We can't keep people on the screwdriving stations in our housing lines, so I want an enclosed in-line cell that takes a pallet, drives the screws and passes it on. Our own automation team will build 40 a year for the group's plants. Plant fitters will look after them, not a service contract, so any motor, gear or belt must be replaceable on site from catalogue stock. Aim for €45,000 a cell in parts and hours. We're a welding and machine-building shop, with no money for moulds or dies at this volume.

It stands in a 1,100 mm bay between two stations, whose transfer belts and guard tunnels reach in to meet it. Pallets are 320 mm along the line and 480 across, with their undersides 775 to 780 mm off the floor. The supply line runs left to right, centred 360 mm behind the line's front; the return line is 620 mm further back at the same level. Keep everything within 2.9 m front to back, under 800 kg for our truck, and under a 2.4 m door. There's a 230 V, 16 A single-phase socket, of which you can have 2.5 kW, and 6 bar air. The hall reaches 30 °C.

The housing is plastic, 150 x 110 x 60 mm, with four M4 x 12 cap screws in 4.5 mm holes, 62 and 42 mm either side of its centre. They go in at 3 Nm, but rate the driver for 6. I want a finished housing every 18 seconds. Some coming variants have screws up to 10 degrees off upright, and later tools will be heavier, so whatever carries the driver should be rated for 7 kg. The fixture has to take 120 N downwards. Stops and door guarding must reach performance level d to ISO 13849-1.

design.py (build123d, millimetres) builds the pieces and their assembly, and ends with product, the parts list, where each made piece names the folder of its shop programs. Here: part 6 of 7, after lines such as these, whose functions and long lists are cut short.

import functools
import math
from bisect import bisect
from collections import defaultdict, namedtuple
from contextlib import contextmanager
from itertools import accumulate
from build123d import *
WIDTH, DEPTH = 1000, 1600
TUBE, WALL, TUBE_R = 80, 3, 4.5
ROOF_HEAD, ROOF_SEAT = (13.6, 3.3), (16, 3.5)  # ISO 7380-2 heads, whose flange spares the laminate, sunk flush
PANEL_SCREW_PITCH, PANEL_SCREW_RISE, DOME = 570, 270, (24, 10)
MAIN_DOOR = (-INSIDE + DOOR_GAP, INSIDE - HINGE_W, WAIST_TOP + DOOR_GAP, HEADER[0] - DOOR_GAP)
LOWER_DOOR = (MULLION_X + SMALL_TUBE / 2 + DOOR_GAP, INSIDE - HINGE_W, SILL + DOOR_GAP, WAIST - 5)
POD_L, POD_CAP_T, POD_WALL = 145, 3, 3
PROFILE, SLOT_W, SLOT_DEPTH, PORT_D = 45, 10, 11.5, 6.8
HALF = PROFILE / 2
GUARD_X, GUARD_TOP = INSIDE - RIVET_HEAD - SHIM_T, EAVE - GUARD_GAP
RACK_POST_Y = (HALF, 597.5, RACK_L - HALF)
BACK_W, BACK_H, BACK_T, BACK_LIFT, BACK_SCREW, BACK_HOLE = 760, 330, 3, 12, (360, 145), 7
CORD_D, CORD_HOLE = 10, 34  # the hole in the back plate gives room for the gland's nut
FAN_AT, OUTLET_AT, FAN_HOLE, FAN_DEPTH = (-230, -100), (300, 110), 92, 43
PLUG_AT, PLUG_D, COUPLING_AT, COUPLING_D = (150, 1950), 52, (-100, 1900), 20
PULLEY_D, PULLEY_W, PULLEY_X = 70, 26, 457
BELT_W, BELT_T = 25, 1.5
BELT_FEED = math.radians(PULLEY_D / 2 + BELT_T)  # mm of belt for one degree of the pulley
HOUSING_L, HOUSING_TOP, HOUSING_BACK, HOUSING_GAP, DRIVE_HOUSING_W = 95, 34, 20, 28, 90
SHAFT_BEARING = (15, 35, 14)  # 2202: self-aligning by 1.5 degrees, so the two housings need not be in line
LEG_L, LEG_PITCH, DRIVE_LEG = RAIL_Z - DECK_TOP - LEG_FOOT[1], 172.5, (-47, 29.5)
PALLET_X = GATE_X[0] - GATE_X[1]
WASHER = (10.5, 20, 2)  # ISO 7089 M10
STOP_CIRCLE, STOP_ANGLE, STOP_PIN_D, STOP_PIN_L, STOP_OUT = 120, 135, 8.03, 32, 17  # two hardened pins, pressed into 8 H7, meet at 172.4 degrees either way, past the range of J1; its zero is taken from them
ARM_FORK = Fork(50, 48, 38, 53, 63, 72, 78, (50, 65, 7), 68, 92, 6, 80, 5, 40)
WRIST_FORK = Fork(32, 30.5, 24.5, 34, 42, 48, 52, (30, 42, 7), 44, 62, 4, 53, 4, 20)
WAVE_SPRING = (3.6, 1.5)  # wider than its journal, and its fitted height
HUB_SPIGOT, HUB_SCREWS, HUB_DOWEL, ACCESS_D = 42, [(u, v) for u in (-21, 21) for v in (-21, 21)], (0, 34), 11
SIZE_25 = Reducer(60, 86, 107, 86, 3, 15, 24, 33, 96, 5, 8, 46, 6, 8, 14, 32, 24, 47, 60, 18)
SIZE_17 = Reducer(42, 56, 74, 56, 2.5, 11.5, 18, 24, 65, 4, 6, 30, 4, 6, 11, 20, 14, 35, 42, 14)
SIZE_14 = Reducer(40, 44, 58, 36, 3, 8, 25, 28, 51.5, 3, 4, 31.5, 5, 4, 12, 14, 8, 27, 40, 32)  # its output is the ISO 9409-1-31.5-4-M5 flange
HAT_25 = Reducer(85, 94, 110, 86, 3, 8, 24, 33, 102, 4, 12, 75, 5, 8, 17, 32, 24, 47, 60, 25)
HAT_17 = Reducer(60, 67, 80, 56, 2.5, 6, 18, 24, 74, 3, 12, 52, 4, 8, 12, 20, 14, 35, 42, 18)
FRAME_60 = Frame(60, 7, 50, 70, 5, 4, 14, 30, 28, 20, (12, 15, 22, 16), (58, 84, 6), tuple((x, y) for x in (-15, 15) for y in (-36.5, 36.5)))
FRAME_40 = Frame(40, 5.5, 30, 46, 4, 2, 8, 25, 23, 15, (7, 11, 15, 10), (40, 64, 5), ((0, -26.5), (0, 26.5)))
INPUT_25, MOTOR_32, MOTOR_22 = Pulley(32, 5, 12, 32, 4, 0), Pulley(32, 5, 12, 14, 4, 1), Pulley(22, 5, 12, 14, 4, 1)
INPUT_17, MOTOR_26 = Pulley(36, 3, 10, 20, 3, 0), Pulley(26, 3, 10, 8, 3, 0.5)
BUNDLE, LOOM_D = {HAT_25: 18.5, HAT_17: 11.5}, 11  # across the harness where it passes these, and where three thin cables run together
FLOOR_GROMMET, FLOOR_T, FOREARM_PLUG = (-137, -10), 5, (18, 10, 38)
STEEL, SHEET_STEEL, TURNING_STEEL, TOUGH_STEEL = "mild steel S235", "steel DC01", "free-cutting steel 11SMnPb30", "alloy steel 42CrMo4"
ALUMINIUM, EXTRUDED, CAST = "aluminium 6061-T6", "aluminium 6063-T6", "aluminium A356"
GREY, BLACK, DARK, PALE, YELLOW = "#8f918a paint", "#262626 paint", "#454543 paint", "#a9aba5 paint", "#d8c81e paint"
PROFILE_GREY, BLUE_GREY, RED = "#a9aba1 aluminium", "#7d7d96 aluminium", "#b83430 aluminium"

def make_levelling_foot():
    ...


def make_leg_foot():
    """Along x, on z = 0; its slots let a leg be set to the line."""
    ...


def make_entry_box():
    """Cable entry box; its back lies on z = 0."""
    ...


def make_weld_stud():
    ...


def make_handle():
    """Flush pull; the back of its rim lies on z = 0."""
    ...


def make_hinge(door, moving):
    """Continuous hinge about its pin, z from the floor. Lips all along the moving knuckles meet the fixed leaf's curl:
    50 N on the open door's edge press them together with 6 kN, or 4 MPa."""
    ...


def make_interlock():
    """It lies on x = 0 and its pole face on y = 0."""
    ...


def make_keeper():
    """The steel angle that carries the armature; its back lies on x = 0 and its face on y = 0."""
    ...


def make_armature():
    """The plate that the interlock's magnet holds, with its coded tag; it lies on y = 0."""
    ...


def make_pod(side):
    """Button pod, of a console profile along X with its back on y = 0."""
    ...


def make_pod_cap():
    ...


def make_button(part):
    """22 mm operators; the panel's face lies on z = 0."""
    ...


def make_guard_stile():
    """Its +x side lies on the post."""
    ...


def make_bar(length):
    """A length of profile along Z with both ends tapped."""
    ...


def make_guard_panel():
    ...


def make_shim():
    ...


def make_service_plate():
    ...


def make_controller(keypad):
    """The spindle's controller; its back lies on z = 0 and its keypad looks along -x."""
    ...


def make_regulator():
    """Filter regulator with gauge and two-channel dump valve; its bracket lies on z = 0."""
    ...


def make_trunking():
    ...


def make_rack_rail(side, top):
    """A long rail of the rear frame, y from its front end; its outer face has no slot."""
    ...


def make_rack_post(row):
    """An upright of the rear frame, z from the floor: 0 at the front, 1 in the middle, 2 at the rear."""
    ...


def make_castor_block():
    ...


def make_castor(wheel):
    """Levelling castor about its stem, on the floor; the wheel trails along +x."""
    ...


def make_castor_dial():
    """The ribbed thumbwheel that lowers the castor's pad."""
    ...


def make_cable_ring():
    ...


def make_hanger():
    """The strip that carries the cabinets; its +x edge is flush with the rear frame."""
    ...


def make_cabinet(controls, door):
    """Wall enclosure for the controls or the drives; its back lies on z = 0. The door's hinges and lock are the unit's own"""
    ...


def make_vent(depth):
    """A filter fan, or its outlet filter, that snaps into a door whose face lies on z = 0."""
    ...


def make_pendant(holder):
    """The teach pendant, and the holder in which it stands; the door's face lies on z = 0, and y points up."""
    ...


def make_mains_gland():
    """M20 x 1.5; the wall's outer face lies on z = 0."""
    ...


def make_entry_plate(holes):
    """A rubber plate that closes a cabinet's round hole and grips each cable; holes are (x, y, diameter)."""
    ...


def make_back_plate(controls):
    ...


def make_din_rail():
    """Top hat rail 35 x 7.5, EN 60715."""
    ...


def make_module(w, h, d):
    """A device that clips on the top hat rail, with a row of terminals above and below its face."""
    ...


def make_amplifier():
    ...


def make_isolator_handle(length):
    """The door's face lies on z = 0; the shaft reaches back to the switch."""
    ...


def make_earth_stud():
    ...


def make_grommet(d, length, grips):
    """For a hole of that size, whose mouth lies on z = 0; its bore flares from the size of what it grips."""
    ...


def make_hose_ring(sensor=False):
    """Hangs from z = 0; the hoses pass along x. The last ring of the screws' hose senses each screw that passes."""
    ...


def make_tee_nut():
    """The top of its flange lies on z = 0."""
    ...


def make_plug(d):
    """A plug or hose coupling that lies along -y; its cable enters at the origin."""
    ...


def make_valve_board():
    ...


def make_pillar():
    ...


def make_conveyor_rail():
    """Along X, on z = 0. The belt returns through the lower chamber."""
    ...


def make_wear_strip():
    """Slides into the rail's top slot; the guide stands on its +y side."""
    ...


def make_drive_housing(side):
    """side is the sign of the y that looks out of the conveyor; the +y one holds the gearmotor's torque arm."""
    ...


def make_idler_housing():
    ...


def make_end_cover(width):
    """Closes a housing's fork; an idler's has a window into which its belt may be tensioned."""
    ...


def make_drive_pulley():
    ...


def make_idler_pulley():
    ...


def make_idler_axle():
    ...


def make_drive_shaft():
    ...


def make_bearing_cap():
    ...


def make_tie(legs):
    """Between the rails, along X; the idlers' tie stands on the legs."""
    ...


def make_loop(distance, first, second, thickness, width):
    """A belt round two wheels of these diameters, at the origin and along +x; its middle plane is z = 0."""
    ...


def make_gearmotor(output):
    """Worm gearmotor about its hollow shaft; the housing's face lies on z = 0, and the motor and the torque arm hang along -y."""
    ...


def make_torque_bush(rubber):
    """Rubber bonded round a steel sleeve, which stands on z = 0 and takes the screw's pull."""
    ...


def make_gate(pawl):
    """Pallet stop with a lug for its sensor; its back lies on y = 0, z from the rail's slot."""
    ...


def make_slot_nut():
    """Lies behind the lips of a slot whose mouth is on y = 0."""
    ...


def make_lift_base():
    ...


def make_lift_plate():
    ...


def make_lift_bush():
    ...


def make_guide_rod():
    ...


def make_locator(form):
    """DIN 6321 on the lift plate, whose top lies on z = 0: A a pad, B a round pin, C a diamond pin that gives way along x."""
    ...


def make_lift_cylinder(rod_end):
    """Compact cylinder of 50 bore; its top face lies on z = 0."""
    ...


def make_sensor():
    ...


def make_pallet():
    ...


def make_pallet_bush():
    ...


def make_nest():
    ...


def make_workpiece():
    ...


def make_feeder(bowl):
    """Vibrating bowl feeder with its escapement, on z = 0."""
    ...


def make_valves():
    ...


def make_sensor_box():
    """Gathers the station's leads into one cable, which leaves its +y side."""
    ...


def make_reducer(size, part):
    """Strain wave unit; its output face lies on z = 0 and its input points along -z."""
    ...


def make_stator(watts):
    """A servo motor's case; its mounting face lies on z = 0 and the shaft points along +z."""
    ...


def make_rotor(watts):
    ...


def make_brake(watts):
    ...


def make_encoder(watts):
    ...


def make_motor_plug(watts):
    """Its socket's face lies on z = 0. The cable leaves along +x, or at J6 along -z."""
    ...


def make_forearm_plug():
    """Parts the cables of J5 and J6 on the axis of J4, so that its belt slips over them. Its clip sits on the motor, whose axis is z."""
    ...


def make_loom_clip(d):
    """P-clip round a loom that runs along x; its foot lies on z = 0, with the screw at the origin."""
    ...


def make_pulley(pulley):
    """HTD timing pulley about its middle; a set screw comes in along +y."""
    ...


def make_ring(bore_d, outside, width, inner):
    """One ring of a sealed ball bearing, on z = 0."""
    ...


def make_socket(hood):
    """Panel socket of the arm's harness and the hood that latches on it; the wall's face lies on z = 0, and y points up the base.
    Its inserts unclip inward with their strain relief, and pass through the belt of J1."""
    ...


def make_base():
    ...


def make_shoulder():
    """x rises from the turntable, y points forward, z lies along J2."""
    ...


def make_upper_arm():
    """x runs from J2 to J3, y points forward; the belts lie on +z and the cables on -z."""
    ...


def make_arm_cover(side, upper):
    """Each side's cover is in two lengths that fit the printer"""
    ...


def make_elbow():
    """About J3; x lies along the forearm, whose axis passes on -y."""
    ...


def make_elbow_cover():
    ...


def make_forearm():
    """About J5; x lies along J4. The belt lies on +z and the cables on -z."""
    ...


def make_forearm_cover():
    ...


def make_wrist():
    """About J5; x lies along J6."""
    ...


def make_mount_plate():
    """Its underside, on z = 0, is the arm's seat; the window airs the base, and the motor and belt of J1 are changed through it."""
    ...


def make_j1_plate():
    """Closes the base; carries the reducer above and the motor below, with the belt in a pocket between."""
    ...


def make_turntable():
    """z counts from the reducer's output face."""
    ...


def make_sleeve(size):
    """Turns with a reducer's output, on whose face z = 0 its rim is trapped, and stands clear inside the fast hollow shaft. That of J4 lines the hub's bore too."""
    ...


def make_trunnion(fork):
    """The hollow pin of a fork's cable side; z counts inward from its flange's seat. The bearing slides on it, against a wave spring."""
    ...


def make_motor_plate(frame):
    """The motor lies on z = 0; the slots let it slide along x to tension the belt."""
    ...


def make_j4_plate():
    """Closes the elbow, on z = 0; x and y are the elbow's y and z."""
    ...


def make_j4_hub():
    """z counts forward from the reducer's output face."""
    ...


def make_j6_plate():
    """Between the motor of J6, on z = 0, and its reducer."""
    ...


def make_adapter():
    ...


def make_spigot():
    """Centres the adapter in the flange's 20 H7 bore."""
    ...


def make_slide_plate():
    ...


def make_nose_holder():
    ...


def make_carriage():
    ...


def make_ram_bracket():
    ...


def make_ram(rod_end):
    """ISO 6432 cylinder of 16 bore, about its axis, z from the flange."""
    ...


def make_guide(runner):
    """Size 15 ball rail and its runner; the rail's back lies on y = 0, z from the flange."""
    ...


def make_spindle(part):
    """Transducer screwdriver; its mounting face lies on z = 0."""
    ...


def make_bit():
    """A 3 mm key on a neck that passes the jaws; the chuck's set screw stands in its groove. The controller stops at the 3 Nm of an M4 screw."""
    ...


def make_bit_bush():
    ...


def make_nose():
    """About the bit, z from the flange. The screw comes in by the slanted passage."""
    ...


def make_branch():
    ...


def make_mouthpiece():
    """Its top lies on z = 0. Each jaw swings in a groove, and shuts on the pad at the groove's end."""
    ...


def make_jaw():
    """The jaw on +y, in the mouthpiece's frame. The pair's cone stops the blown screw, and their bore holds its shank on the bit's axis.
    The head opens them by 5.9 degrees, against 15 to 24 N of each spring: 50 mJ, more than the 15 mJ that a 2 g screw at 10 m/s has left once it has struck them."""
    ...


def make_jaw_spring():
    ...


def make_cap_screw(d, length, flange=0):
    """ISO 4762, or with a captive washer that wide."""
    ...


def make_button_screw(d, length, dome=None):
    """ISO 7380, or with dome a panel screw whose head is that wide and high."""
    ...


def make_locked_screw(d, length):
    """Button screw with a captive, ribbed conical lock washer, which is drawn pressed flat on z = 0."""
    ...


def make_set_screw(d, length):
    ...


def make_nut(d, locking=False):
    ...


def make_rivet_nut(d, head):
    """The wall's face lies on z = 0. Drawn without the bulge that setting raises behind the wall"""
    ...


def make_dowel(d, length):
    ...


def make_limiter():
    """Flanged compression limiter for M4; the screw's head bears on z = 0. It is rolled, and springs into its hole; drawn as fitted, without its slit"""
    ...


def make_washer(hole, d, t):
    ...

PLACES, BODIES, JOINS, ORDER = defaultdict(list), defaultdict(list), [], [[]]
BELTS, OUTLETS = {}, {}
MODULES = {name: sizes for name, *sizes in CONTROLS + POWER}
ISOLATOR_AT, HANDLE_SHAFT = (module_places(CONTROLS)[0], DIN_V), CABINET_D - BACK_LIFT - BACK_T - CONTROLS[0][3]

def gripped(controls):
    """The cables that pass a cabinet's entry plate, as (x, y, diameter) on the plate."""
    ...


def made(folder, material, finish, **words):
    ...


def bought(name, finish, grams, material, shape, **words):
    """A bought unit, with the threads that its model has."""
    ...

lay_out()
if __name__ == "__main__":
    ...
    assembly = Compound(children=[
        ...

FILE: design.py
        *[place * make_pod(1) for place in PLACES["Right pod"]],  # Right pod
        *[place * make_pod_cap() for place in PLACES["Pod cap"]],  # Pod cap
        *[place * make_button("button") for place in PLACES["White button"]],  # White button
        *[place * make_button("button") for place in PLACES["Green button"]],  # Green button
        *[place * make_button("button") for place in PLACES["Red button"]],  # Red button
        *[place * make_button("collar") for place in PLACES["Stop button"]],  # Stop button
        *[place * make_button("mushroom") for place in PLACES["Stop mushroom"]],  # Stop mushroom
        *[place * make_guard_stile() for place in PLACES["Guard stile"]],  # Guard stile
        *[place * make_bar(2 * (GUARD_X - PROFILE)) for place in PLACES["Guard rail"]],  # Guard rail
        *[place * make_guard_panel() for place in PLACES["Guard panel"]],  # Guard panel
        *[place * make_shim() for place in PLACES["Shim pack"]],  # Shim pack
        *[place * make_service_plate() for place in PLACES["Service plate"]],  # Service plate
        *[place * make_controller(False) for place in PLACES["Driver controller"]],  # Driver controller
        *[place * make_controller(True) for place in PLACES["Controller keypad"]],  # Controller keypad
        *[place * make_regulator() for place in PLACES["Air regulator"]],  # Air regulator
        *[place * make_trunking() for place in PLACES["Trunking"]],  # Trunking
        *[place * make_rack_rail(-1, False) for place in PLACES["Rack lower left rail"]],  # Rack lower left rail
        *[place * make_rack_rail(-1, True) for place in PLACES["Rack upper left rail"]],  # Rack upper left rail
        *[place * make_rack_rail(1, False) for place in PLACES["Rack lower right rail"]],  # Rack lower right rail
        *[place * make_rack_rail(1, True) for place in PLACES["Rack upper right rail"]],  # Rack upper right rail
        *[place * make_rack_post(0) for place in PLACES["Rack front post"]],  # Rack front post
        *[place * make_rack_post(1) for place in PLACES["Rack upright"]],  # Rack upright
        *[place * make_rack_post(2) for place in PLACES["Rack rear post"]],  # Rack rear post
        *[place * make_bar(WIDTH - 2 * PROFILE) for place in PLACES["Rack cross rail"]],  # Rack cross rail
        *[place * make_bar(RACK_POST_Y[1] - HALF - PROFILE) for place in PLACES["Rack middle rail"]],  # Rack middle rail
        *[place * make_castor_block() for place in PLACES["Castor block"]],  # Castor block
        *[place * make_castor(False) for place in PLACES["Castor"]],  # Castor
        *[place * make_castor(True) for place in PLACES["Castor wheel"]],  # Castor wheel
        *[place * make_castor_dial() for place in PLACES["Castor dial"]],  # Castor dial
        *[place * make_cable_ring() for place in PLACES["Cable ring"]],  # Cable ring
        *[place * make_hanger() for place in PLACES["Cabinet hanger"]],  # Cabinet hanger
        *[place * make_cabinet(False, False) for place in PLACES["Drive cabinet"]],  # Drive cabinet
        *[place * make_cabinet(False, True) for place in PLACES["Drive cabinet door"]],  # Drive cabinet door
        *[place * make_cabinet(True, False) for place in PLACES["Control cabinet"]],  # Control cabinet
        *[place * make_cabinet(True, True) for place in PLACES["Control cabinet door"]],  # Control cabinet door
        *[place * make_vent(FAN_DEPTH) for place in PLACES["Filter fan"]],  # Filter fan
        *[place * make_vent(15) for place in PLACES["Outlet filter"]],  # Outlet filter
        *[place * make_button("selector") for place in PLACES["Mode selector"]],  # Mode selector
        *[place * make_button("socket") for place in PLACES["Pendant socket"]],  # Pendant socket
        *[place * make_pendant(True) for place in PLACES["Pendant holder"]],  # Pendant holder
        *[place * make_pendant(False) for place in PLACES["Teach pendant"]],  # Teach pendant
        *[place * make_mains_gland() for place in PLACES["Mains gland"]],  # Mains gland
        *[place * make_back_plate(True) for place in PLACES["Control back plate"]],  # Control back plate
        *[place * make_back_plate(False) for place in PLACES["Drive back plate"]],  # Drive back plate
        *[place * make_din_rail() for place in PLACES["Top hat rail"]],  # Top hat rail
        *[place * make_module(*MODULES["Isolator"]) for place in PLACES["Isolator"]],  # Isolator
        *[place * make_module(*MODULES["Breakers"]) for place in PLACES["Breakers"]],  # Breakers
        *[place * make_module(*MODULES["Power supply"]) for place in PLACES["Power supply"]],  # Power supply
        *[place * make_module(*MODULES["Fuses"]) for place in PLACES["Fuses"]],  # Fuses
        *[place * make_module(*MODULES["Contactor"]) for place in PLACES["Contactor"]],  # Contactor
        *[place * make_module(*MODULES["Safety relay"]) for place in PLACES["Safety relay"]],  # Safety relay
        *[place * make_module(*MODULES["PLC"]) for place in PLACES["PLC"]],  # PLC
        *[place * make_module(*MODULES["Network switch"]) for place in PLACES["Network switch"]],  # Network switch
        *[place * make_module(*MODULES["Terminals"]) for place in PLACES["Terminals"]],  # Terminals
        *[place * make_module(*MODULES["Inverter"]) for place in PLACES["Inverter"]],  # Inverter
        *[place * make_amplifier() for place in PLACES["Servo amplifier"]],  # Servo amplifier
        *[place * make_plug(PLUG_D) for place in PLACES["Mains plug"]],  # Mains plug
        *[place * make_plug(COUPLING_D) for place in PLACES["Air coupling"]],  # Air coupling
        *[place * make_isolator_handle(HANDLE_SHAFT) for place in PLACES["Isolator handle"]],  # Isolator handle
        *[place * make_earth_stud() for place in PLACES["Earth stud"]],  # Earth stud
        *[place * make_entry_plate(gripped(False)) for place in PLACES["Drive entry plate"]],  # Drive entry plate
        *[place * make_entry_plate(gripped(True)) for place in PLACES["Control entry plate"]],  # Control entry plate
        *[place * make_grommet(14, TUBE + POD_WALL, 6.4) for place in PLACES["Grommet"]],  # Grommet
        *[place * make_grommet(CORD_HOLE, BACK_T + 2, CORD_D) for place in PLACES["Cord grommet"]],  # Cord grommet
        *[place * make_hose_ring() for place in PLACES["Hose ring"]],  # Hose ring
        *[place * make_hose_ring(True) for place in PLACES["Screw sensor"]],  # Screw sensor
        *[place * make_valve_board() for place in PLACES["Valve board"]],  # Valve board
        *[place * make_pillar() for place in PLACES["Board pillar"]],  # Board pillar
        *[place * make_conveyor_rail() for place in PLACES["Rail"]],  # Rail
        *[place * make_tie(True) for place in PLACES["Idler tie"]],  # Idler tie
        *[place * make_tie(False) for place in PLACES["Drive tie"]],  # Drive tie
        *[place * make_drive_housing(-1) for place in PLACES["Drive housing"]],  # Drive housing
        *[place * make_drive_housing(1) for place in PLACES["Geared housing"]],  # Geared housing
        *[place * make_idler_housing() for place in PLACES["Idler housing"]],  # Idler housing
        *[place * make_gearmotor(False) for place in PLACES["Gearmotor"]],  # Gearmotor
        *[place * make_bearing_cap() for place in PLACES["Bearing cap"]],  # Bearing cap
        *[place * make_conveyor_rail() for place in PLACES["Return rail"]],  # Return rail
        *[place * make_tie(True) for place in PLACES["Return idler tie"]],  # Return idler tie
        *[place * make_tie(False) for place in PLACES["Return drive tie"]],  # Return drive tie
        *[place * make_drive_housing(-1) for place in PLACES["Return drive housing"]],  # Return drive housing
        *[place * make_drive_housing(1) for place in PLACES["Return geared housing"]],  # Return geared housing
        *[place * make_idler_housing() for place in PLACES["Return idler housing"]],  # Return idler housing
        *[place * make_end_cover(DRIVE_HOUSING_W) for place in PLACES["Drive end cover"]],  # Drive end cover
        *[place * make_end_cover(PROFILE) for place in PLACES["Idler end cover"]],  # Idler end cover
        *[place * make_end_cover(DRIVE_HOUSING_W) for place in PLACES["Return drive end cover"]],  # Return drive end cover
        *[place * make_end_cover(PROFILE) for place in PLACES["Return idler end cover"]],  # Return idler end cover
        *[place * make_gearmotor(False) for place in PLACES["Return gearmotor"]],  # Return gearmotor
        *[place * make_bearing_cap() for place in PLACES["Return bearing cap"]],  # Return bearing cap
        *[place * make_gearmotor(True) for place in PLACES["Gearmotor output"]],  # Gearmotor output
        *[place * make_torque_bush(True) for place in PLACES["Torque bush"]],  # Torque bush
        *[place * make_torque_bush(False) for place in PLACES["Torque bush sleeve"]],  # Torque bush sleeve
        *[place * make_drive_shaft() for place in PLACES["Drive shaft"]],  # Drive shaft
        *[place * make_wear_strip() for place in PLACES["Wear strip"]],  # Wear strip
        *[place * make_drive_pulley() for place in PLACES["Drive pulley"]],  # Drive pulley
        *[place * make_idler_pulley() for place in PLACES["Idler pulley"]],  # Idler pulley
        *[place * make_idler_axle() for place in PLACES["Idler axle"]],  # Idler axle
        *[place * make_ring(15, 35, 16, True) for place in PLACES["Idler bearing inner"]],  # Idler bearing inner
        *[place * make_ring(15, 35, 16, False) for place in PLACES["Idler bearing outer"]],  # Idler bearing outer
        *[place * make_ring(*SHAFT_BEARING, True) for place in PLACES["Shaft bearing inner"]],  # Shaft bearing inner
        *[place * make_ring(*SHAFT_BEARING, False) for place in PLACES["Shaft bearing outer"]],  # Shaft bearing outer

        *[place * make_loop(2 * PULLEY_X, PULLEY_D, PULLEY_D, BELT_T, BELT_W) for place in PLACES["Conveyor belt"]],  # Conveyor belt
        *[place * make_bar(LEG_L) for place in PLACES["Leg"]],  # Leg
        *[place * make_leg_foot() for place in PLACES["Leg base plate"]],  # Leg base plate
        *[place * make_gate(False) for place in PLACES["Stop gate"]],  # Stop gate
        *[place * make_gate(True) for place in PLACES["Stop gate pawl"]],  # Stop gate pawl
        *[place * make_slot_nut() for place in PLACES["Slot nut"]],  # Slot nut
        *[place * make_lift_base() for place in PLACES["Lift base"]],  # Lift base
        *[place * make_lift_plate() for place in PLACES["Lift plate"]],  # Lift plate
        *[place * make_lift_bush() for place in PLACES["Lift bush"]],  # Lift bush
        *[place * make_guide_rod() for place in PLACES["Guide rod"]],  # Guide rod
        *[place * make_locator("A") for place in PLACES["Lift pad"]],  # Lift pad
        *[place * make_locator("B") for place in PLACES["Round pin"]],  # Round pin
        *[place * make_locator("C") for place in PLACES["Diamond pin"]],  # Diamond pin
        *[place * make_lift_cylinder(False) for place in PLACES["Lift cylinder"]],  # Lift cylinder
        *[place * make_lift_cylinder(True) for place in PLACES["Lift piston"]],  # Lift piston
        *[place * make_sensor() for place in PLACES["Pallet sensor"]],  # Pallet sensor
        *[place * make_pallet() for place in PLACES["Pallet"]],  # Pallet
        *[place * make_pallet_bush() for place in PLACES["Pallet bush"]],  # Pallet bush
        *[place * make_nest() for place in PLACES["Nest"]],  # Nest
        *[place * make_workpiece() for place in PLACES["Workpiece"]],  # Workpiece
        *[place * make_feeder(False) for place in PLACES["Feeder drive"]],  # Feeder drive
        *[place * make_feeder(True) for place in PLACES["Feeder bowl"]],  # Feeder bowl
        *[place * make_valves() for place in PLACES["Valve bank"]],  # Valve bank
        *[place * make_sensor_box() for place in PLACES["Sensor box"]],  # Sensor box
        *[place * make_mount_plate() for place in PLACES["Mount plate"]],  # Mount plate
        *[place * make_base() for place in PLACES["Base"]],  # Base
        *[place * make_shoulder() for place in PLACES["Shoulder"]],  # Shoulder
        *[place * make_upper_arm() for place in PLACES["Upper arm"]],  # Upper arm
        *[place * make_elbow() for place in PLACES["Elbow"]],  # Elbow
        *[place * make_forearm() for place in PLACES["Forearm"]],  # Forearm
        *[place * make_wrist() for place in PLACES["Wrist"]],  # Wrist
        *[place * make_arm_cover(1, False) for place in PLACES["J2 belt cover"]],  # J2 belt cover
        *[place * make_arm_cover(1, True) for place in PLACES["J3 belt cover"]],  # J3 belt cover
        *[place * make_arm_cover(-1, False) for place in PLACES["J2 cable cover"]],  # J2 cable cover
        *[place * make_arm_cover(-1, True) for place in PLACES["J3 cable cover"]],  # J3 cable cover
        *[place * make_forearm_cover() for place in PLACES["Forearm cover"]],  # Forearm cover
        *[place * make_j1_plate() for place in PLACES["J1 plate"]],  # J1 plate
        *[place * make_j4_plate() for place in PLACES["J4 plate"]],  # J4 plate
        *[place * make_turntable() for place in PLACES["Turntable"]],  # Turntable
        *[place * make_j4_hub() for place in PLACES["J4 hub"]],  # J4 hub
        *[place * make_j6_plate() for place in PLACES["J6 plate"]],  # J6 plate
        *[place * make_trunnion(ARM_FORK) for place in PLACES["Arm trunnion"]],  # Arm trunnion
        *[place * make_trunnion(WRIST_FORK) for place in PLACES["Wrist trunnion"]],  # Wrist trunnion
        *[place * make_motor_plate(FRAME_60) for place in PLACES["Motor plate 60"]],  # Motor plate 60
        *[place * make_motor_plate(FRAME_40) for place in PLACES["Motor plate 40"]],  # Motor plate 40
        *[place * make_sleeve(HAT_25) for place in PLACES["J1 cable sleeve"]],  # J1 cable sleeve
        *[place * make_sleeve(HAT_17) for place in PLACES["J4 cable sleeve"]],  # J4 cable sleeve
        *[place * make_grommet(HAT_25.bore + 2, 8, BUNDLE[HAT_25]) for place in PLACES["J1 grommet"]],  # J1 grommet
        *[place * make_grommet(HAT_17.bore + 2, FLOOR_T, BUNDLE[HAT_17]) for place in PLACES["J4 grommet"]],  # J4 grommet
        *[place * make_grommet(ARM_FORK.bore, 8, ARM_FORK.bore - 4) for place in PLACES["Arm grommet"]],  # Arm grommet
        *[place * make_grommet(WRIST_FORK.bore, 6, WRIST_FORK.bore - 4) for place in PLACES["Wrist grommet"]],  # Wrist grommet
        *[place * make_elbow_cover() for place in PLACES["Elbow cover"]],  # Elbow cover
        *[place * make_limiter() for place in PLACES["Cover sleeve"]],  # Cover sleeve
        *[place * make_socket(False) for place in PLACES["Harness socket"]],  # Harness socket
        *[place * make_socket(True) for place in PLACES["Harness plug"]],  # Harness plug
        *[place * make_forearm_plug() for place in PLACES["Forearm plug"]],  # Forearm plug
        *[place * make_loom_clip(BUNDLE[HAT_25]) for place in PLACES["Loom clip"]],  # Loom clip
        *[place * make_loom_clip(LOOM_D) for place in PLACES["Small loom clip"]],  # Small loom clip
        *[place * make_grommet(ACCESS_D, FLOOR_T, 0) for place in PLACES["Blanking plug"]],  # Blanking plug
        *[place * make_reducer(SIZE_25, "case") for place in PLACES["Reducer 25 case"]],  # Reducer 25 case
        *[place * make_reducer(SIZE_25, "output") for place in PLACES["Reducer 25 output"]],  # Reducer 25 output
        *[place * make_reducer(SIZE_25, "input") for place in PLACES["Reducer 25 wave generator"]],  # Reducer 25 wave generator
        *[place * make_reducer(HAT_25, "case") for place in PLACES["J1 reducer case"]],  # J1 reducer case
        *[place * make_reducer(HAT_25, "output") for place in PLACES["J1 reducer output"]],  # J1 reducer output
        *[place * make_reducer(HAT_25, "input") for place in PLACES["J1 reducer wave generator"]],  # J1 reducer wave generator
        *[place * make_reducer(HAT_17, "case") for place in PLACES["J4 reducer case"]],  # J4 reducer case
        *[place * make_reducer(HAT_17, "output") for place in PLACES["J4 reducer output"]],  # J4 reducer output
        *[place * make_reducer(HAT_17, "input") for place in PLACES["J4 reducer wave generator"]],  # J4 reducer wave generator
        *[place * make_reducer(SIZE_25, "case") for place in PLACES["J2 reducer case"]],  # J2 reducer case
        *[place * make_reducer(SIZE_25, "output") for place in PLACES["J2 reducer output"]],  # J2 reducer output
        *[place * make_reducer(SIZE_25, "input") for place in PLACES["J2 reducer wave generator"]],  # J2 reducer wave generator
        *[place * make_reducer(SIZE_17, "case") for place in PLACES["Reducer 17 case"]],  # Reducer 17 case
        *[place * make_reducer(SIZE_17, "output") for place in PLACES["Reducer 17 output"]],  # Reducer 17 output
        *[place * make_reducer(SIZE_17, "input") for place in PLACES["Reducer 17 wave generator"]],  # Reducer 17 wave generator
        *[place * make_reducer(SIZE_14, "case") for place in PLACES["Reducer 14 case"]],  # Reducer 14 case
        *[place * make_reducer(SIZE_14, "output") for place in PLACES["Reducer 14 output"]],  # Reducer 14 output
        *[place * make_reducer(SIZE_14, "input") for place in PLACES["Reducer 14 wave generator"]],  # Reducer 14 wave generator
        *[place * make_stator(600) for place in PLACES["Stator 600 W"]],  # Stator 600 W
        *[place * make_rotor(600) for place in PLACES["Rotor 600 W"]],  # Rotor 600 W
        *[place * make_brake(600) for place in PLACES["Brake 600 W"]],  # Brake 600 W
        *[place * make_encoder(600) for place in PLACES["Encoder 600 W"]],  # Encoder 600 W
        *[place * make_motor_plug(600) for place in PLACES["Plug 600 W"]],  # Plug 600 W
        *[place * make_stator(400) for place in PLACES["Stator 400 W"]],  # Stator 400 W
        *[place * make_rotor(400) for place in PLACES["Rotor 400 W"]],  # Rotor 400 W
        *[place * make_brake(400) for place in PLACES["Brake 400 W"]],  # Brake 400 W
        *[place * make_encoder(400) for place in PLACES["Encoder 400 W"]],  # Encoder 400 W
        *[place * make_motor_plug(400) for place in PLACES["Plug 400 W"]],  # Plug 400 W
        *[place * make_stator(100) for place in PLACES["Stator 100 W"]],  # Stator 100 W
        *[place * make_rotor(100) for place in PLACES["Rotor 100 W"]],  # Rotor 100 W
        *[place * make_brake(100) for place in PLACES["Brake 100 W"]],  # Brake 100 W
        *[place * make_encoder(100) for place in PLACES["Encoder 100 W"]],  # Encoder 100 W
        *[place * make_motor_plug(100) for place in PLACES["Plug 100 W"]],  # Plug 100 W
        *[place * make_stator(80) for place in PLACES["Stator 80 W"]],  # Stator 80 W
        *[place * make_rotor(80) for place in PLACES["Rotor 80 W"]],  # Rotor 80 W
        *[place * make_brake(80) for place in PLACES["Brake 80 W"]],  # Brake 80 W
        *[place * make_encoder(80) for place in PLACES["Encoder 80 W"]],  # Encoder 80 W
        *[place * make_motor_plug(80) for place in PLACES["Plug 80 W"]],  # Plug 80 W
        *[place * make_pulley(INPUT_25) for place in PLACES["Pulley 32 on 32"]],  # Pulley 32 on 32
        *[place * make_pulley(MOTOR_32) for place in PLACES["Pulley 32 on 14"]],  # Pulley 32 on 14
        *[place * make_pulley(MOTOR_22) for place in PLACES["Pulley 22 on 14"]],  # Pulley 22 on 14
        *[place * make_pulley(INPUT_17) for place in PLACES["Pulley 36 on 20"]],  # Pulley 36 on 20
        *[place * make_pulley(MOTOR_26) for place in PLACES["Pulley 26 on 8"]],  # Pulley 26 on 8
        *[place * make_loop(*BELTS["J1"]) for place in PLACES["J1 belt"]],  # J1 belt
        *[place * make_loop(*BELTS["J2"]) for place in PLACES["J2 belt"]],  # J2 belt
        *[place * make_loop(*BELTS["J3"]) for place in PLACES["J3 belt"]],  # J3 belt
        *[place * make_loop(*BELTS["J4"]) for place in PLACES["J4 belt"]],  # J4 belt
        *[place * make_loop(*BELTS["J5"]) for place in PLACES["J5 belt"]],  # J5 belt
        *[place * make_ring(*ARM_FORK.bearing, True) for place in PLACES["Arm bearing inner"]],  # Arm bearing inner
        *[place * make_ring(*ARM_FORK.bearing, False) for place in PLACES["Arm bearing outer"]],  # Arm bearing outer
        *[place * make_washer(ARM_FORK.bearing[0] + 0.2, ARM_FORK.bearing[0] + WAVE_SPRING[0], WAVE_SPRING[1]) for place in PLACES["Arm wave spring"]],  # Arm wave spring
        *[place * make_ring(*WRIST_FORK.bearing, True) for place in PLACES["Wrist bearing inner"]],  # Wrist bearing inner
        *[place * make_ring(*WRIST_FORK.bearing, False) for place in PLACES["Wrist bearing outer"]],  # Wrist bearing outer
        *[place * make_washer(WRIST_FORK.bearing[0] + 0.2, WRIST_FORK.bearing[0] + WAVE_SPRING[0], WAVE_SPRING[1]) for place in PLACES["Wrist wave spring"]],  # Wrist wave spring
        *[place * make_adapter() for place in PLACES["Adapter"]],  # Adapter
        *[place * make_slide_plate() for place in PLACES["Slide plate"]],  # Slide plate
        *[place * make_nose_holder() for place in PLACES["Nose holder"]],  # Nose holder
        *[place * make_carriage() for place in PLACES["Carriage"]],  # Carriage
        *[place * make_ram_bracket() for place in PLACES["Ram bracket"]],  # Ram bracket
        *[place * make_spigot() for place in PLACES["Spigot"]],  # Spigot
        *[place * make_ram(False) for place in PLACES["Ram"]],  # Ram
        *[place * make_ram(True) for place in PLACES["Ram piston"]],  # Ram piston
        *[place * make_guide(False) for place in PLACES["Guide rail"]],  # Guide rail
        *[place * make_guide(True) for place in PLACES["Guide runner"]],  # Guide runner
        *[place * make_spindle("body") for place in PLACES["Spindle"]],  # Spindle
        *[place * make_spindle("shaft") for place in PLACES["Spindle shaft"]],  # Spindle shaft
        *[place * make_spindle("collar") for place in PLACES["Spindle collar"]],  # Spindle collar
        *[place * make_spindle("grip") for place in PLACES["Spindle grip"]],  # Spindle grip
        *[place * make_spindle("plug") for place in PLACES["Spindle plug"]],  # Spindle plug
        *[place * make_bit() for place in PLACES["Bit"]],  # Bit
        *[place * make_bit_bush() for place in PLACES["Bit bush"]],  # Bit bush
        *[place * make_nose() for place in PLACES["Nose"]],  # Nose
        *[place * make_branch() for place in PLACES["Feed branch"]],  # Feed branch
        *[place * make_mouthpiece() for place in PLACES["Mouthpiece"]],  # Mouthpiece
        *[place * make_jaw() for place in PLACES["Jaw"]],  # Jaw
        *[place * make_jaw_spring() for place in PLACES["Jaw spring"]],  # Jaw spring
        *[place * make_nut(16) for place in PLACES["Nut M16"]],  # Nut M16
        *[place * make_nut(5, True) for place in PLACES["Nut M5"]],  # Nut M5
        *[place * make_washer(*WASHER) for place in PLACES["Washer M10"]],  # Washer M10
        *[place * make_rivet_nut(5, False) for place in PLACES["Rivet nut M5"]],  # Rivet nut M5
        *[place * make_rivet_nut(6, False) for place in PLACES["Rivet nut M6"]],  # Rivet nut M6
        *[place * make_rivet_nut(6, True) for place in PLACES["Flat-head rivet nut M6"]],  # Flat-head rivet nut M6
        *[place * make_tee_nut() for place in PLACES["Tee nut"]],  # Tee nut
        *[place * make_dowel(5, 16) for place in PLACES["Dowel 5x16"]],  # Dowel 5x16
        *[place * make_dowel(3, 20) for place in PLACES["Dowel 3x20"]],  # Dowel 3x20
        *[place * make_dowel(6, 16) for place in PLACES["Dowel 6x16"]],  # Dowel 6x16
        *[place * make_dowel(8, 24) for place in PLACES["Dowel 8x24"]],  # Dowel 8x24
        *[place * make_dowel(STOP_PIN_D, STOP_PIN_L) for place in PLACES["Dowel 8x32"]],  # Dowel 8x32
        *[place * make_button_screw(8, 10, DOME) for place in PLACES["Dome screw M8x10"]],  # Dome screw M8x10
        *[place * make_button_screw(6, 20, ROOF_HEAD) for place in PLACES["Flanged button screw M6x20"]],  # Flanged button screw M6x20
        *[place * make_cap_screw(6, 25, 16) for place in PLACES["Flange screw M6x25"]],  # Flange screw M6x25
        *[place * make_cap_screw(6, 50, 12) for place in PLACES["Flange screw M6x50"]],  # Flange screw M6x50
        *[place * make_cap_screw(4, 12, 8.5) for place in PLACES["Flange screw M4x12"]],  # Flange screw M4x12
        *[place * make_cap_screw(4, 14, 8.5) for place in PLACES["Flange screw M4x14"]],  # Flange screw M4x14
        *[place * make_button_screw(4, 12) for place in PLACES["Button screw M4x12"]],  # Button screw M4x12
        *[place * make_button_screw(5, 10) for place in PLACES["Button screw M5x10"]],  # Button screw M5x10
        *[place * make_button_screw(5, 12) for place in PLACES["Button screw M5x12"]],  # Button screw M5x12
        *[place * make_locked_screw(6, 10) for place in PLACES["Button screw M6x10"]],  # Button screw M6x10
        *[place * make_locked_screw(6, 12) for place in PLACES["Button screw M6x12"]],  # Button screw M6x12
        *[place * make_button_screw(6, 16) for place in PLACES["Button screw M6x16"]],  # Button screw M6x16
        *[place * make_button_screw(6, 30) for place in PLACES["Button screw M6x30"]],  # Button screw M6x30
        *[place * make_button_screw(8, 20) for place in PLACES["Button screw M8x20"]],  # Button screw M8x20
        *[place * make_cap_screw(3, 6) for place in PLACES["Cap screw M3x6"]],  # Cap screw M3x6
        *[place * make_cap_screw(3, 18) for place in PLACES["Cap screw M3x18"]],  # Cap screw M3x18
        *[place * make_cap_screw(3, 32) for place in PLACES["Cap screw M3x32"]],  # Cap screw M3x32
        *[place * make_cap_screw(4, 8) for place in PLACES["Cap screw M4x8"]],  # Cap screw M4x8
        *[place * make_cap_screw(4, 10) for place in PLACES["Cap screw M4x10"]],  # Cap screw M4x10
        *[place * make_cap_screw(4, 12) for place in PLACES["Cap screw M4x12"]],  # Cap screw M4x12
        *[place * make_cap_screw(4, 14) for place in PLACES["Cap screw M4x14"]],  # Cap screw M4x14
        *[place * make_cap_screw(4, 18) for place in PLACES["Cap screw M4x18"]],  # Cap screw M4x18
        *[place * make_cap_screw(4, 25) for place in PLACES["Cap screw M4x25"]],  # Cap screw M4x25
        *[place * make_cap_screw(4, 30) for place in PLACES["Cap screw M4x30"]],  # Cap screw M4x30
        *[place * make_cap_screw(5, 12) for place in PLACES["Cap screw M5x12"]],  # Cap screw M5x12
        *[place * make_cap_screw(5, 16) for place in PLACES["Cap screw M5x16"]],  # Cap screw M5x16
        *[place * make_cap_screw(5, 18) for place in PLACES["Cap screw M5x18"]],  # Cap screw M5x18
        *[place * make_cap_screw(5, 20) for place in PLACES["Cap screw M5x20"]],  # Cap screw M5x20
        *[place * make_cap_screw(5, 22) for place in PLACES["Cap screw M5x22"]],  # Cap screw M5x22
        *[place * make_cap_screw(5, 25) for place in PLACES["Cap screw M5x25"]],  # Cap screw M5x25
        *[place * make_cap_screw(5, 35) for place in PLACES["Cap screw M5x35"]],  # Cap screw M5x35
        *[place * make_cap_screw(6, 18) for place in PLACES["Cap screw M6x18"]],  # Cap screw M6x18
        *[place * make_cap_screw(6, 20) for place in PLACES["Cap screw M6x20"]],  # Cap screw M6x20
        *[place * make_cap_screw(6, 22) for place in PLACES["Cap screw M6x22"]],  # Cap screw M6x22
        *[place * make_cap_screw(6, 25) for place in PLACES["Cap screw M6x25"]],  # Cap screw M6x25
        *[place * make_cap_screw(6, 30) for place in PLACES["Cap screw M6x30"]],  # Cap screw M6x30
        *[place * make_cap_screw(6, 40) for place in PLACES["Cap screw M6x40"]],  # Cap screw M6x40
        *[place * make_cap_screw(8, 20) for place in PLACES["Cap screw M8x20"]],  # Cap screw M8x20
        *[place * make_cap_screw(8, 25) for place in PLACES["Cap screw M8x25"]],  # Cap screw M8x25
        *[place * make_cap_screw(8, 30) for place in PLACES["Cap screw M8x30"]],  # Cap screw M8x30
        *[place * make_cap_screw(8, 50) for place in PLACES["Cap screw M8x50"]],  # Cap screw M8x50
        *[place * make_cap_screw(8, 65) for place in PLACES["Cap screw M8x65"]],  # Cap screw M8x65
        *[place * make_cap_screw(8, 100) for place in PLACES["Cap screw M8x100"]],  # Cap screw M8x100
        *[place * make_cap_screw(10, 40) for place in PLACES["Cap screw M10x40"]],  # Cap screw M10x40
        *[place * make_set_screw(3, 5) for place in PLACES["Set screw M3x5"]],  # Set screw M3x5
        *[place * make_set_screw(4, 4) for place in PLACES["Set screw M4x4"]],  # Set screw M4x4
        *[place * make_set_screw(4, 6) for place in PLACES["Set screw M4x6"]],  # Set screw M4x6
        *[place * make_set_screw(5, 10) for place in PLACES["Set screw M5x10"]],  # Set screw M5x10
        *[place * make_set_screw(8, 12) for place in PLACES["Set screw M8x12"]],  # Set screw M8x12
    ])

    belt_turn = int(-PALLET_X / BELT_FEED)
    product = {
        "name": "Enclosed in-line screwdriving cell",
        "yearly": 40,
        "pieces": {
            "Front left post": made("front_left_post", STEEL, GREY),
            "Rear left post": made("rear_left_post", STEEL, GREY),
            "Front right post": made("front_right_post", STEEL, GREY),
            "Rear right post": made("rear_right_post", STEEL, GREY),
            "Bottom side rail": made("bottom_side_rail", STEEL, GREY),
            "Middle side rail": made("middle_side_rail", STEEL, GREY),
            "Top side rail": made("top_side_rail", STEEL, GREY),
            "Cross rail": made("cross_rail", STEEL, GREY),
            "Rear rail": made("rear_rail", STEEL, GREY),
            "Roof beam": made("roof_beam", STEEL, GREY),
            "Bearer": made("bearer", STEEL, GREY),
            "Waist rail": made("waist_rail", STEEL, GREY),
            "Mullion": made("mullion", STEEL, GREY),
            "Upright": made("upright", STEEL, GREY),
            "Inner sill": made("inner_sill", STEEL, GREY),
            "Foot plate": made("foot_plate", STEEL, GREY),
            "Beam pad": made("beam_pad", STEEL, GREY),
            "Tab": made("tab", STEEL, GREY),
            "Earth boss": made("earth_boss", STEEL, GREY),
            "Levelling foot": bought("levelling foot 80 with M16 stem", "zinc steel", 420, "steel", make_levelling_foot()),
            "Deck": made("deck", ALUMINIUM, "#3a3a3a aluminium"),
            "Roof": made("roof", "phenolic laminate", "black plastic"),
            "Side panel": made("side_panel", SHEET_STEEL, BLACK),
            "Header": made("header", SHEET_STEEL, BLACK),
            "Front panel": made("front_panel", SHEET_STEEL, BLACK),
            "Skirt": made("skirt", SHEET_STEEL, BLACK),
            "Rear panel": made("rear_panel", SHEET_STEEL, PALE),
            "Entry strip": made("entry_strip", SHEET_STEEL, DARK),
            "Main door": made("main_door", SHEET_STEEL, BLACK),
            "Lower door": made("lower_door", SHEET_STEEL, BLACK),
            "Entry box": bought("cable entry box 150 x 90 x 76", DARK, 450, "aluminium", make_entry_box()),
            "Pane": made("pane", "PC", "clear"),
            "Pane strip": made("pane_strip", EXTRUDED, "black aluminium"),
            "Weld stud": bought("weld stud M5x16, ISO 13918 PT", "steel", 3, "mild steel S235", make_weld_stud()),
            "Handle": bought("snap-in flush pull 40 x 96", "#8f918a plastic", 22, "PA6", make_handle()),
            "Main door hinge": bought("continuous steel hinge 943 with 110 degree stop", PALE, 1165, "mild steel S235", make_hinge(MAIN_DOOR, False)),
            "Main door hinge leaf": bought("continuous steel hinge 943 with 110 degree stop", PALE, 992, "mild steel S235", make_hinge(MAIN_DOOR, True)),
            "Lower door hinge": bought("continuous steel hinge 620 with 110 degree stop", PALE, 786, "mild steel S235", make_hinge(LOWER_DOOR, False)),
            "Lower door hinge leaf": bought("continuous steel hinge 620 with 110 degree stop", PALE, 627, "mild steel S235", make_hinge(LOWER_DOOR, True)),
            "Interlock": bought("coded two-channel door interlock to performance level e, with holding magnet 24 V 0.25 A, 500 N, and 30 N permanent catch", "yellow plastic", 280, "PA6", make_interlock()),
            "Keeper": bought("weld-on angle bracket 18 x 18 x 4 with two M4 threads", "zinc steel", 70, "mild steel S235", make_keeper()),
            "Armature": bought("coded armature plate 18 x 70 x 8 for the door interlock", "zinc steel", 75, "steel", make_armature()),
            "Left pod": made("left_pod", EXTRUDED, "#8f918a aluminium"),
            "Right pod": made("right_pod", EXTRUDED, "#8f918a aluminium"),
            "Pod cap": made("pod_cap", "aluminium 5052-H32", DARK),
            "White button": bought("white lit push button 22 mm, 24 V, with clamp nut", "#f4f8ff plastic", 45, "PC", make_button("button")),
            "Green button": bought("green lit push button 22 mm, 24 V, with clamp nut", "#2f9a3c plastic", 45, "PC", make_button("button")),
            "Red button": bought("red lit push button 22 mm, 24 V, with clamp nut", "#a82226 plastic", 45, "PC", make_button("button")),
            "Stop button": bought("latching emergency stop 22 mm, two NC contacts, with clamp nut", "#d6c51e plastic", 60, "PA6", make_button("collar")),
            "Stop mushroom": bought("latching emergency stop 22 mm, two NC contacts, with clamp nut", "#c01818 plastic", 15, "PA6", make_button("mushroom")),
            "Guard stile": made("guard_stile", EXTRUDED, PROFILE_GREY),
            "Guard rail": made("guard_rail", EXTRUDED, PROFILE_GREY),
            "Guard panel": made("guard_panel", SHEET_STEEL, BLACK),
            "Shim pack": bought("laminated shim for M6, 30 x 24, peeled from 6 to the gap", "steel", 16, "steel", make_shim()),
            "Service plate": made("service_plate", STEEL, DARK),
            "Driver controller": bought("screwdriver controller 230 V 400 W with two-channel safe torque off", "#c0302a paint", 5200, "steel", make_controller(False)),
            "Controller keypad": bought("screwdriver controller 230 V 400 W with two-channel safe torque off", "#303038 plastic", 120, "PC", make_controller(True)),
            "Air regulator": bought("filter regulator G1/4 with gauge and self-monitoring two-channel 24 V dump valve with soft start, to performance level e", DARK, 1650, "aluminium", make_regulator()),
            "Trunking": bought("cable trunking 40 x 40 x 320", "#d8d8d4 plastic", 120, "PVC", make_trunking()),
            "Rack lower left rail": made("rack_lower_left_rail", EXTRUDED, PROFILE_GREY),
            "Rack upper left rail": made("rack_upper_left_rail", EXTRUDED, PROFILE_GREY),
            "Rack lower right rail": made("rack_lower_right_rail", EXTRUDED, PROFILE_GREY),
            "Rack upper right rail": made("rack_upper_right_rail", EXTRUDED, PROFILE_GREY),
            "Rack front post": made("rack_front_post", EXTRUDED, PROFILE_GREY),
            "Rack upright": made("rack_upright", EXTRUDED, PROFILE_GREY),
            "Rack rear post": made("rack_rear_post", EXTRUDED, PROFILE_GREY),
            "Rack cross rail": made("rack_cross_rail", EXTRUDED, PROFILE_GREY),
            "Rack middle rail": made("rack_middle_rail", EXTRUDED, PROFILE_GREY),
            "Castor block": made("castor_block", EXTRUDED, PROFILE_GREY),
            "Castor": bought("levelling castor 52 with M12 stem", "#cfc6ad paint", 620, "aluminium", make_castor(False)),
            "Castor wheel": bought("levelling castor 52 with M12 stem", "#4a4a48 plastic", 60, "PA6", make_castor(True)),
            "Castor dial": bought("levelling castor 52 with M12 stem", "#b8341e plastic", 20, "PA6", make_castor_dial()),
            "Cable ring": bought("cable tie ring 36 with M6 stud", PALE, 25, "steel", make_cable_ring()),
            "Cabinet hanger": made("cabinet_hanger", STEEL, "#c4c4c0 paint"),
            "Drive cabinet": bought("wall enclosure 830 x 385 x 168 with door", "#858583 paint", 8400, "steel", make_cabinet(False, False)),
            "Drive cabinet door": bought("wall enclosure 830 x 385 x 168 with door", "#858583 paint", 4200, "steel", make_cabinet(False, True)),
            "Control cabinet": bought("wall enclosure 830 x 385 x 168 with door", "#858583 paint", 8400, "steel", make_cabinet(True, False)),
            "Control cabinet door": bought("wall enclosure 830 x 385 x 168 with door", "#858583 paint", 4200, "steel", make_cabinet(True, True)),
            "Filter fan": bought("snap-in filter fan 24 V 3 W, 20 m3/h, for a 92 cut-out", "#858583 plastic", 260, "ABS", make_vent(FAN_DEPTH)),
            "Outlet filter": bought("snap-in outlet filter for a 92 cut-out", "#858583 plastic", 80, "ABS", make_vent(15)),
            "Mode selector": bought("key selector 22 mm, automatic and teach, two channels, with clamp nut", "black plastic", 70, "PA6", make_button("selector")),
            "Pendant socket": bought("keyed panel socket and plug 22 mm, 17 contacts, with clamp nut", "black plastic", 80, "PA6", make_button("socket")),
            "Pendant holder": bought("wall holder for the teach pendant", "black plastic", 380, "ABS", make_pendant(True)),
            "Teach pendant": bought("teach pendant 24 V with three-position enabling switch, stop button and brake release", "#454543 plastic", 1000, "ABS", make_pendant(False)),
            "Mains gland": bought("cable gland M20 x 1.5 for a 10 mm cord, with clamp nut", "#858583 plastic", 12, "PA6", make_mains_gland()),
            "Control back plate": made("control_back_plate", "galvanised steel DX51D", "zinc steel"),
            "Drive back plate": made("drive_back_plate", "galvanised steel DX51D", "zinc steel"),
            "Top hat rail": bought("top hat rail 35 x 7.5, EN 60715", "zinc steel", 260, "steel", make_din_rail()),
            "Isolator": bought("isolator switch 230 V 25 A", "#c8b820 plastic", 200, "PA6", make_module(*MODULES["Isolator"])),
            "Breakers": bought("30 mA residual current breaker type F and circuit breakers 230 V 16 A, 10 A, 6 A and 4 A", "#e4e4e0 plastic", 700, "PA6", make_module(*MODULES["Breakers"])),
            "Power supply": bought("power supply 230 V to 24 V 10 A", "#9a9ea2 plastic", 900, "PA6", make_module(*MODULES["Power supply"])),
            "Fuses": bought("electronic fuses 24 V, eight branches of 1 to 4 A", "#3c4a58 plastic", 130, "PA6", make_module(*MODULES["Fuses"])),
            "Contactor": bought("safety contactor 230 V 18 A, coil 24 V", "#55585c plastic", 480, "PA6", make_module(*MODULES["Contactor"])),
            "Safety relay": bought("configurable safety relay to performance level e, 24 V, six two-channel inputs, six safe outputs with time delay", "#e0c818 plastic", 260, "PA6", make_module(*MODULES["Safety relay"])),
            "PLC": bought("PLC 24 V with 32 inputs and 32 outputs", "#3c4a58 plastic", 520, "PA6", make_module(*MODULES["PLC"])),
            "Network switch": bought("Ethernet switch 24 V, 5 ports", "#3c6a58 plastic", 260, "PA6", make_module(*MODULES["Network switch"])),
            "Terminals": bought("terminal block row 20 x 2.5 mm2 with earth terminals", "#8c8c88 plastic", 260, "PA6", make_module(*MODULES["Terminals"])),
            "Inverter": bought("frequency inverter 230 V 0.2 kW with safe torque off", "#303234 plastic", 750, "PA6", make_module(*MODULES["Inverter"])),
            "Servo amplifier": bought("six-axis robot controller and servo amplifier 230 V 1.2 kW, with brake outputs, and with safe zones and safely limited speed to performance level d", "#b8b8b0 paint", 9500, "steel", make_amplifier()),
            "Mains plug": bought("mains plug IEC 60309, 230 V 16 A", "#2458a8 plastic", 130, "PA6", make_plug(PLUG_D)),
            "Air coupling": bought("air coupling ISO 6150 B for 8 mm hose", "brass", 60, "brass", make_plug(COUPLING_D)),
            "Isolator handle": bought("isolator switch 230 V 25 A", "#c01818 plastic", 90, "PA6", make_isolator_handle(HANDLE_SHAFT)),
            "Earth stud": bought("earth stud M5 with ring lug and lock washer", "brass", 6, "brass", make_earth_stud()),
            "Drive entry plate": bought("membrane cable entry plate 64, a grommet with strain relief for each cable", "black rubber", 45, "rubber", make_entry_plate(gripped(False))),
            "Control entry plate": bought("membrane cable entry plate 64, a grommet with strain relief for each cable", "black rubber", 45, "rubber", make_entry_plate(gripped(True))),
            "Grommet": bought("cable grommet 14 with long sleeve", "black rubber", 7, "rubber", make_grommet(14, TUBE + POD_WALL, 6.4)),
            "Cord grommet": bought("cable grommet 34 for a 10 mm cord", "black rubber", 5, "rubber", make_grommet(CORD_HOLE, BACK_T + 2, CORD_D)),
            "Hose ring": bought("hose guide ring 44 on an M8 stem", "zinc steel", 110, "steel", make_hose_ring()),
            "Screw sensor": bought("inductive ring sensor 24 V, 16 bore, on an M8 stem", "black plastic", 170, "PA6", make_hose_ring(True)),
            "Valve board": made("valve_board", "FR4", "green plastic"),
            "Board pillar": bought("hexagon pillar M3x8", "brass", 2, "brass", make_pillar()),
            "Rail": made("rail", EXTRUDED, PROFILE_GREY),
            "Idler tie": made("idler_tie", EXTRUDED, PROFILE_GREY),
            "Drive tie": made("drive_tie", EXTRUDED, PROFILE_GREY),
            "Drive housing": made("drive_housing", ALUMINIUM, PROFILE_GREY),
            "Geared housing": made("geared_housing", ALUMINIUM, PROFILE_GREY),
            "Idler housing": made("idler_housing", ALUMINIUM, PROFILE_GREY),
            "Gearmotor": bought("geared motor 230 V 90 W, 56 rpm, hollow shaft 20, with torque arm", PALE, 5200, "aluminium", make_gearmotor(False)),
            "Bearing cap": bought("rubber-covered end cap for a 35 bore", "#a9aba1 rubber", 6, "rubber", make_bearing_cap()),
            "Return rail": made("rail", EXTRUDED, BLUE_GREY),
            "Return idler tie": made("idler_tie", EXTRUDED, BLUE_GREY),
            "Return drive tie": made("drive_tie", EXTRUDED, BLUE_GREY),
            "Return drive housing": made("drive_housing", ALUMINIUM, BLUE_GREY),
            "Return geared housing": made("geared_housing", ALUMINIUM, BLUE_GREY),
            "Return idler housing": made("idler_housing", ALUMINIUM, BLUE_GREY),
            "Drive end cover": made("drive_end_cover", "aluminium 5052-H32", PROFILE_GREY),
            "Idler end cover": made("idler_end_cover", "aluminium 5052-H32", PROFILE_GREY),
            "Return drive end cover": made("drive_end_cover", "aluminium 5052-H32", BLUE_GREY),
            "Return idler end cover": made("idler_end_cover", "aluminium 5052-H32", BLUE_GREY),
            "Return gearmotor": bought("geared motor 230 V 90 W, 56 rpm, hollow shaft 20, with torque arm", "#7d7d96 paint", 5200, "aluminium", make_gearmotor(False)),
            "Return bearing cap": bought("rubber-covered end cap for a 35 bore", "#7d7d96 rubber", 6, "rubber", make_bearing_cap()),
            "Gearmotor output": bought("geared motor 230 V 90 W, 56 rpm, hollow shaft 20, with torque arm", "steel", 750, "steel", make_gearmotor(True)),
            "Torque bush": bought("rubber-metal bush for a torque arm, M6, for an 18 eye", "black rubber", 3, "rubber", make_torque_bush(True)),
            "Torque bush sleeve": bought("rubber-metal bush for a torque arm, M6, for an 18 eye", "zinc steel", 6, "steel", make_torque_bush(False)),
            "Drive shaft": made("drive_shaft", "steel C45", "zinc steel"),
            "Wear strip": made("wear_strip", "HDPE", "#55564f plastic"),
            "Drive pulley": made("drive_pulley", ALUMINIUM, "aluminium"),
            "Idler pulley": made("idler_pulley", ALUMINIUM, "aluminium"),
            "Idler axle": made("idler_axle", TURNING_STEEL, "blackened steel"),
            "Idler bearing inner": bought("double-row ball bearing 3202 2RS", "steel", 22, "steel", make_ring(15, 35, 16, True)),
            "Idler bearing outer": bought("double-row ball bearing 3202 2RS", "steel", 44, "steel", make_ring(15, 35, 16, False)),
            "Shaft bearing inner": bought("self-aligning ball bearing 2202 2RS", "steel", 20, "steel", make_ring(*SHAFT_BEARING, True)),
            "Shaft bearing outer": bought("self-aligning ball bearing 2202 2RS", "steel", 40, "steel", make_ring(*SHAFT_BEARING, False)),
            "Conveyor belt": bought("antistatic flat belt 25 x 2050", "#3e3f44 rubber", 90, "rubber", make_loop(2 * PULLEY_X, PULLEY_D, PULLEY_D, BELT_T, BELT_W)),
            "Leg": made("leg", EXTRUDED, PROFILE_GREY),
            "Leg base plate": bought("base plate 45 x 100 for slotted profile", "zinc steel", 480, "steel", make_leg_foot()),
            "Stop gate": bought("pneumatic pallet stop cylinder, 20 bore, 10 stroke, raised by its spring", "#7d7d96 paint", 190, "aluminium", make_gate(False)),
            "Stop gate pawl": bought("pneumatic pallet stop cylinder, 20 bore, 10 stroke, raised by its spring", "steel", 45, "steel", make_gate(True)),
            "Slot nut": bought("slot 10 nut with two M6 threads", "zinc steel", 42, "steel", make_slot_nut()),
            "Lift base": made("lift_base", ALUMINIUM, "aluminium"),
            "Lift plate": made("lift_plate", ALUMINIUM, "aluminium"),
            "Lift bush": made("lift_bush", "phosphor bronze", "bronze"),
            "Guide rod": made("guide_rod", "hardened shaft steel", "steel"),
            "Lift pad": bought("hardened and ground support pad DIN 6321 A 16 x 5", "steel", 11, "steel", make_locator("A")),
            "Round pin": bought("hardened and ground locating pin DIN 6321 B 16 x 13", "steel", 22, "steel", make_locator("B")),
            "Diamond pin": bought("hardened and ground flattened locating pin DIN 6321 C 16 x 13", "steel", 16, "steel", make_locator("C")),
            "Lift cylinder": bought("compact air cylinder, 50 bore, 25 stroke, with two reed switches", "aluminium", 480, "aluminium", make_lift_cylinder(False)),
            "Lift piston": bought("compact air cylinder, 50 bore, 25 stroke, with two reed switches", "steel", 260, "steel", make_lift_cylinder(True)),
            "Pallet sensor": bought("inductive sensor M12x1, 24 V, 8 mm range on all metals", "steel", 40, "brass", make_sensor()),

            "Pallet": made("pallet", ALUMINIUM, "aluminium"),
            "Pallet bush": bought("hardened and ground locating bush 16 x 22 x 12", "steel", 16, "steel", make_pallet_bush()),
            "Nest": made("nest", "acetal (POM)", "black plastic"),
            "Workpiece": bought("customer's housing, to be screwed shut", "#5a5d62 plastic", 350, "ABS", make_workpiece(), prop=True),
            "Feeder drive": bought("vibrating bowl screw feeder 230 V 60 W for M4 x 12, with 24 V run input, track sensor, blow-feed escapement and throttle", "#2458a8 paint", 19000, "steel", make_feeder(False)),
            "Feeder bowl": bought("vibrating bowl screw feeder 230 V 60 W for M4 x 12, with 24 V run input, track sensor, blow-feed escapement and throttle", "#1a8078 paint", 3000, "aluminium", make_feeder(True)),
            "Valve bank": bought("valve bank, five 5/2 valves 24 V 1 W, with exhaust throttles and one sandwich regulator", DARK, 780, "aluminium", make_valves()),
            "Sensor box": bought("sensor distribution box 24 V 2 A, with four keyed M8 plugs", "black plastic", 110, "PA6", make_sensor_box()),
            "Mount plate": made("mount_plate", ALUMINIUM, "aluminium"),
            "Base": made("base", CAST, YELLOW),
            "Shoulder": made("shoulder", CAST, YELLOW),
            "Upper arm": made("upper_arm", CAST, YELLOW),
            "Elbow": made("elbow", CAST, YELLOW),
            "Forearm": made("forearm", CAST, YELLOW),
            "Wrist": made("wrist", CAST, YELLOW),
            "J2 belt cover": made("j2_belt_cover", "PA12", YELLOW),
            "J3 belt cover": made("j3_belt_cover", "PA12", YELLOW),
            "J2 cable cover": made("j2_cable_cover", "PA12", YELLOW),
            "J3 cable cover": made("j3_cable_cover", "PA12", YELLOW),
            "Forearm cover": made("forearm_cover", "PA12", YELLOW),
            "J1 plate": made("j1_plate", ALUMINIUM, YELLOW),
            "J4 plate": made("j4_plate", ALUMINIUM, YELLOW),
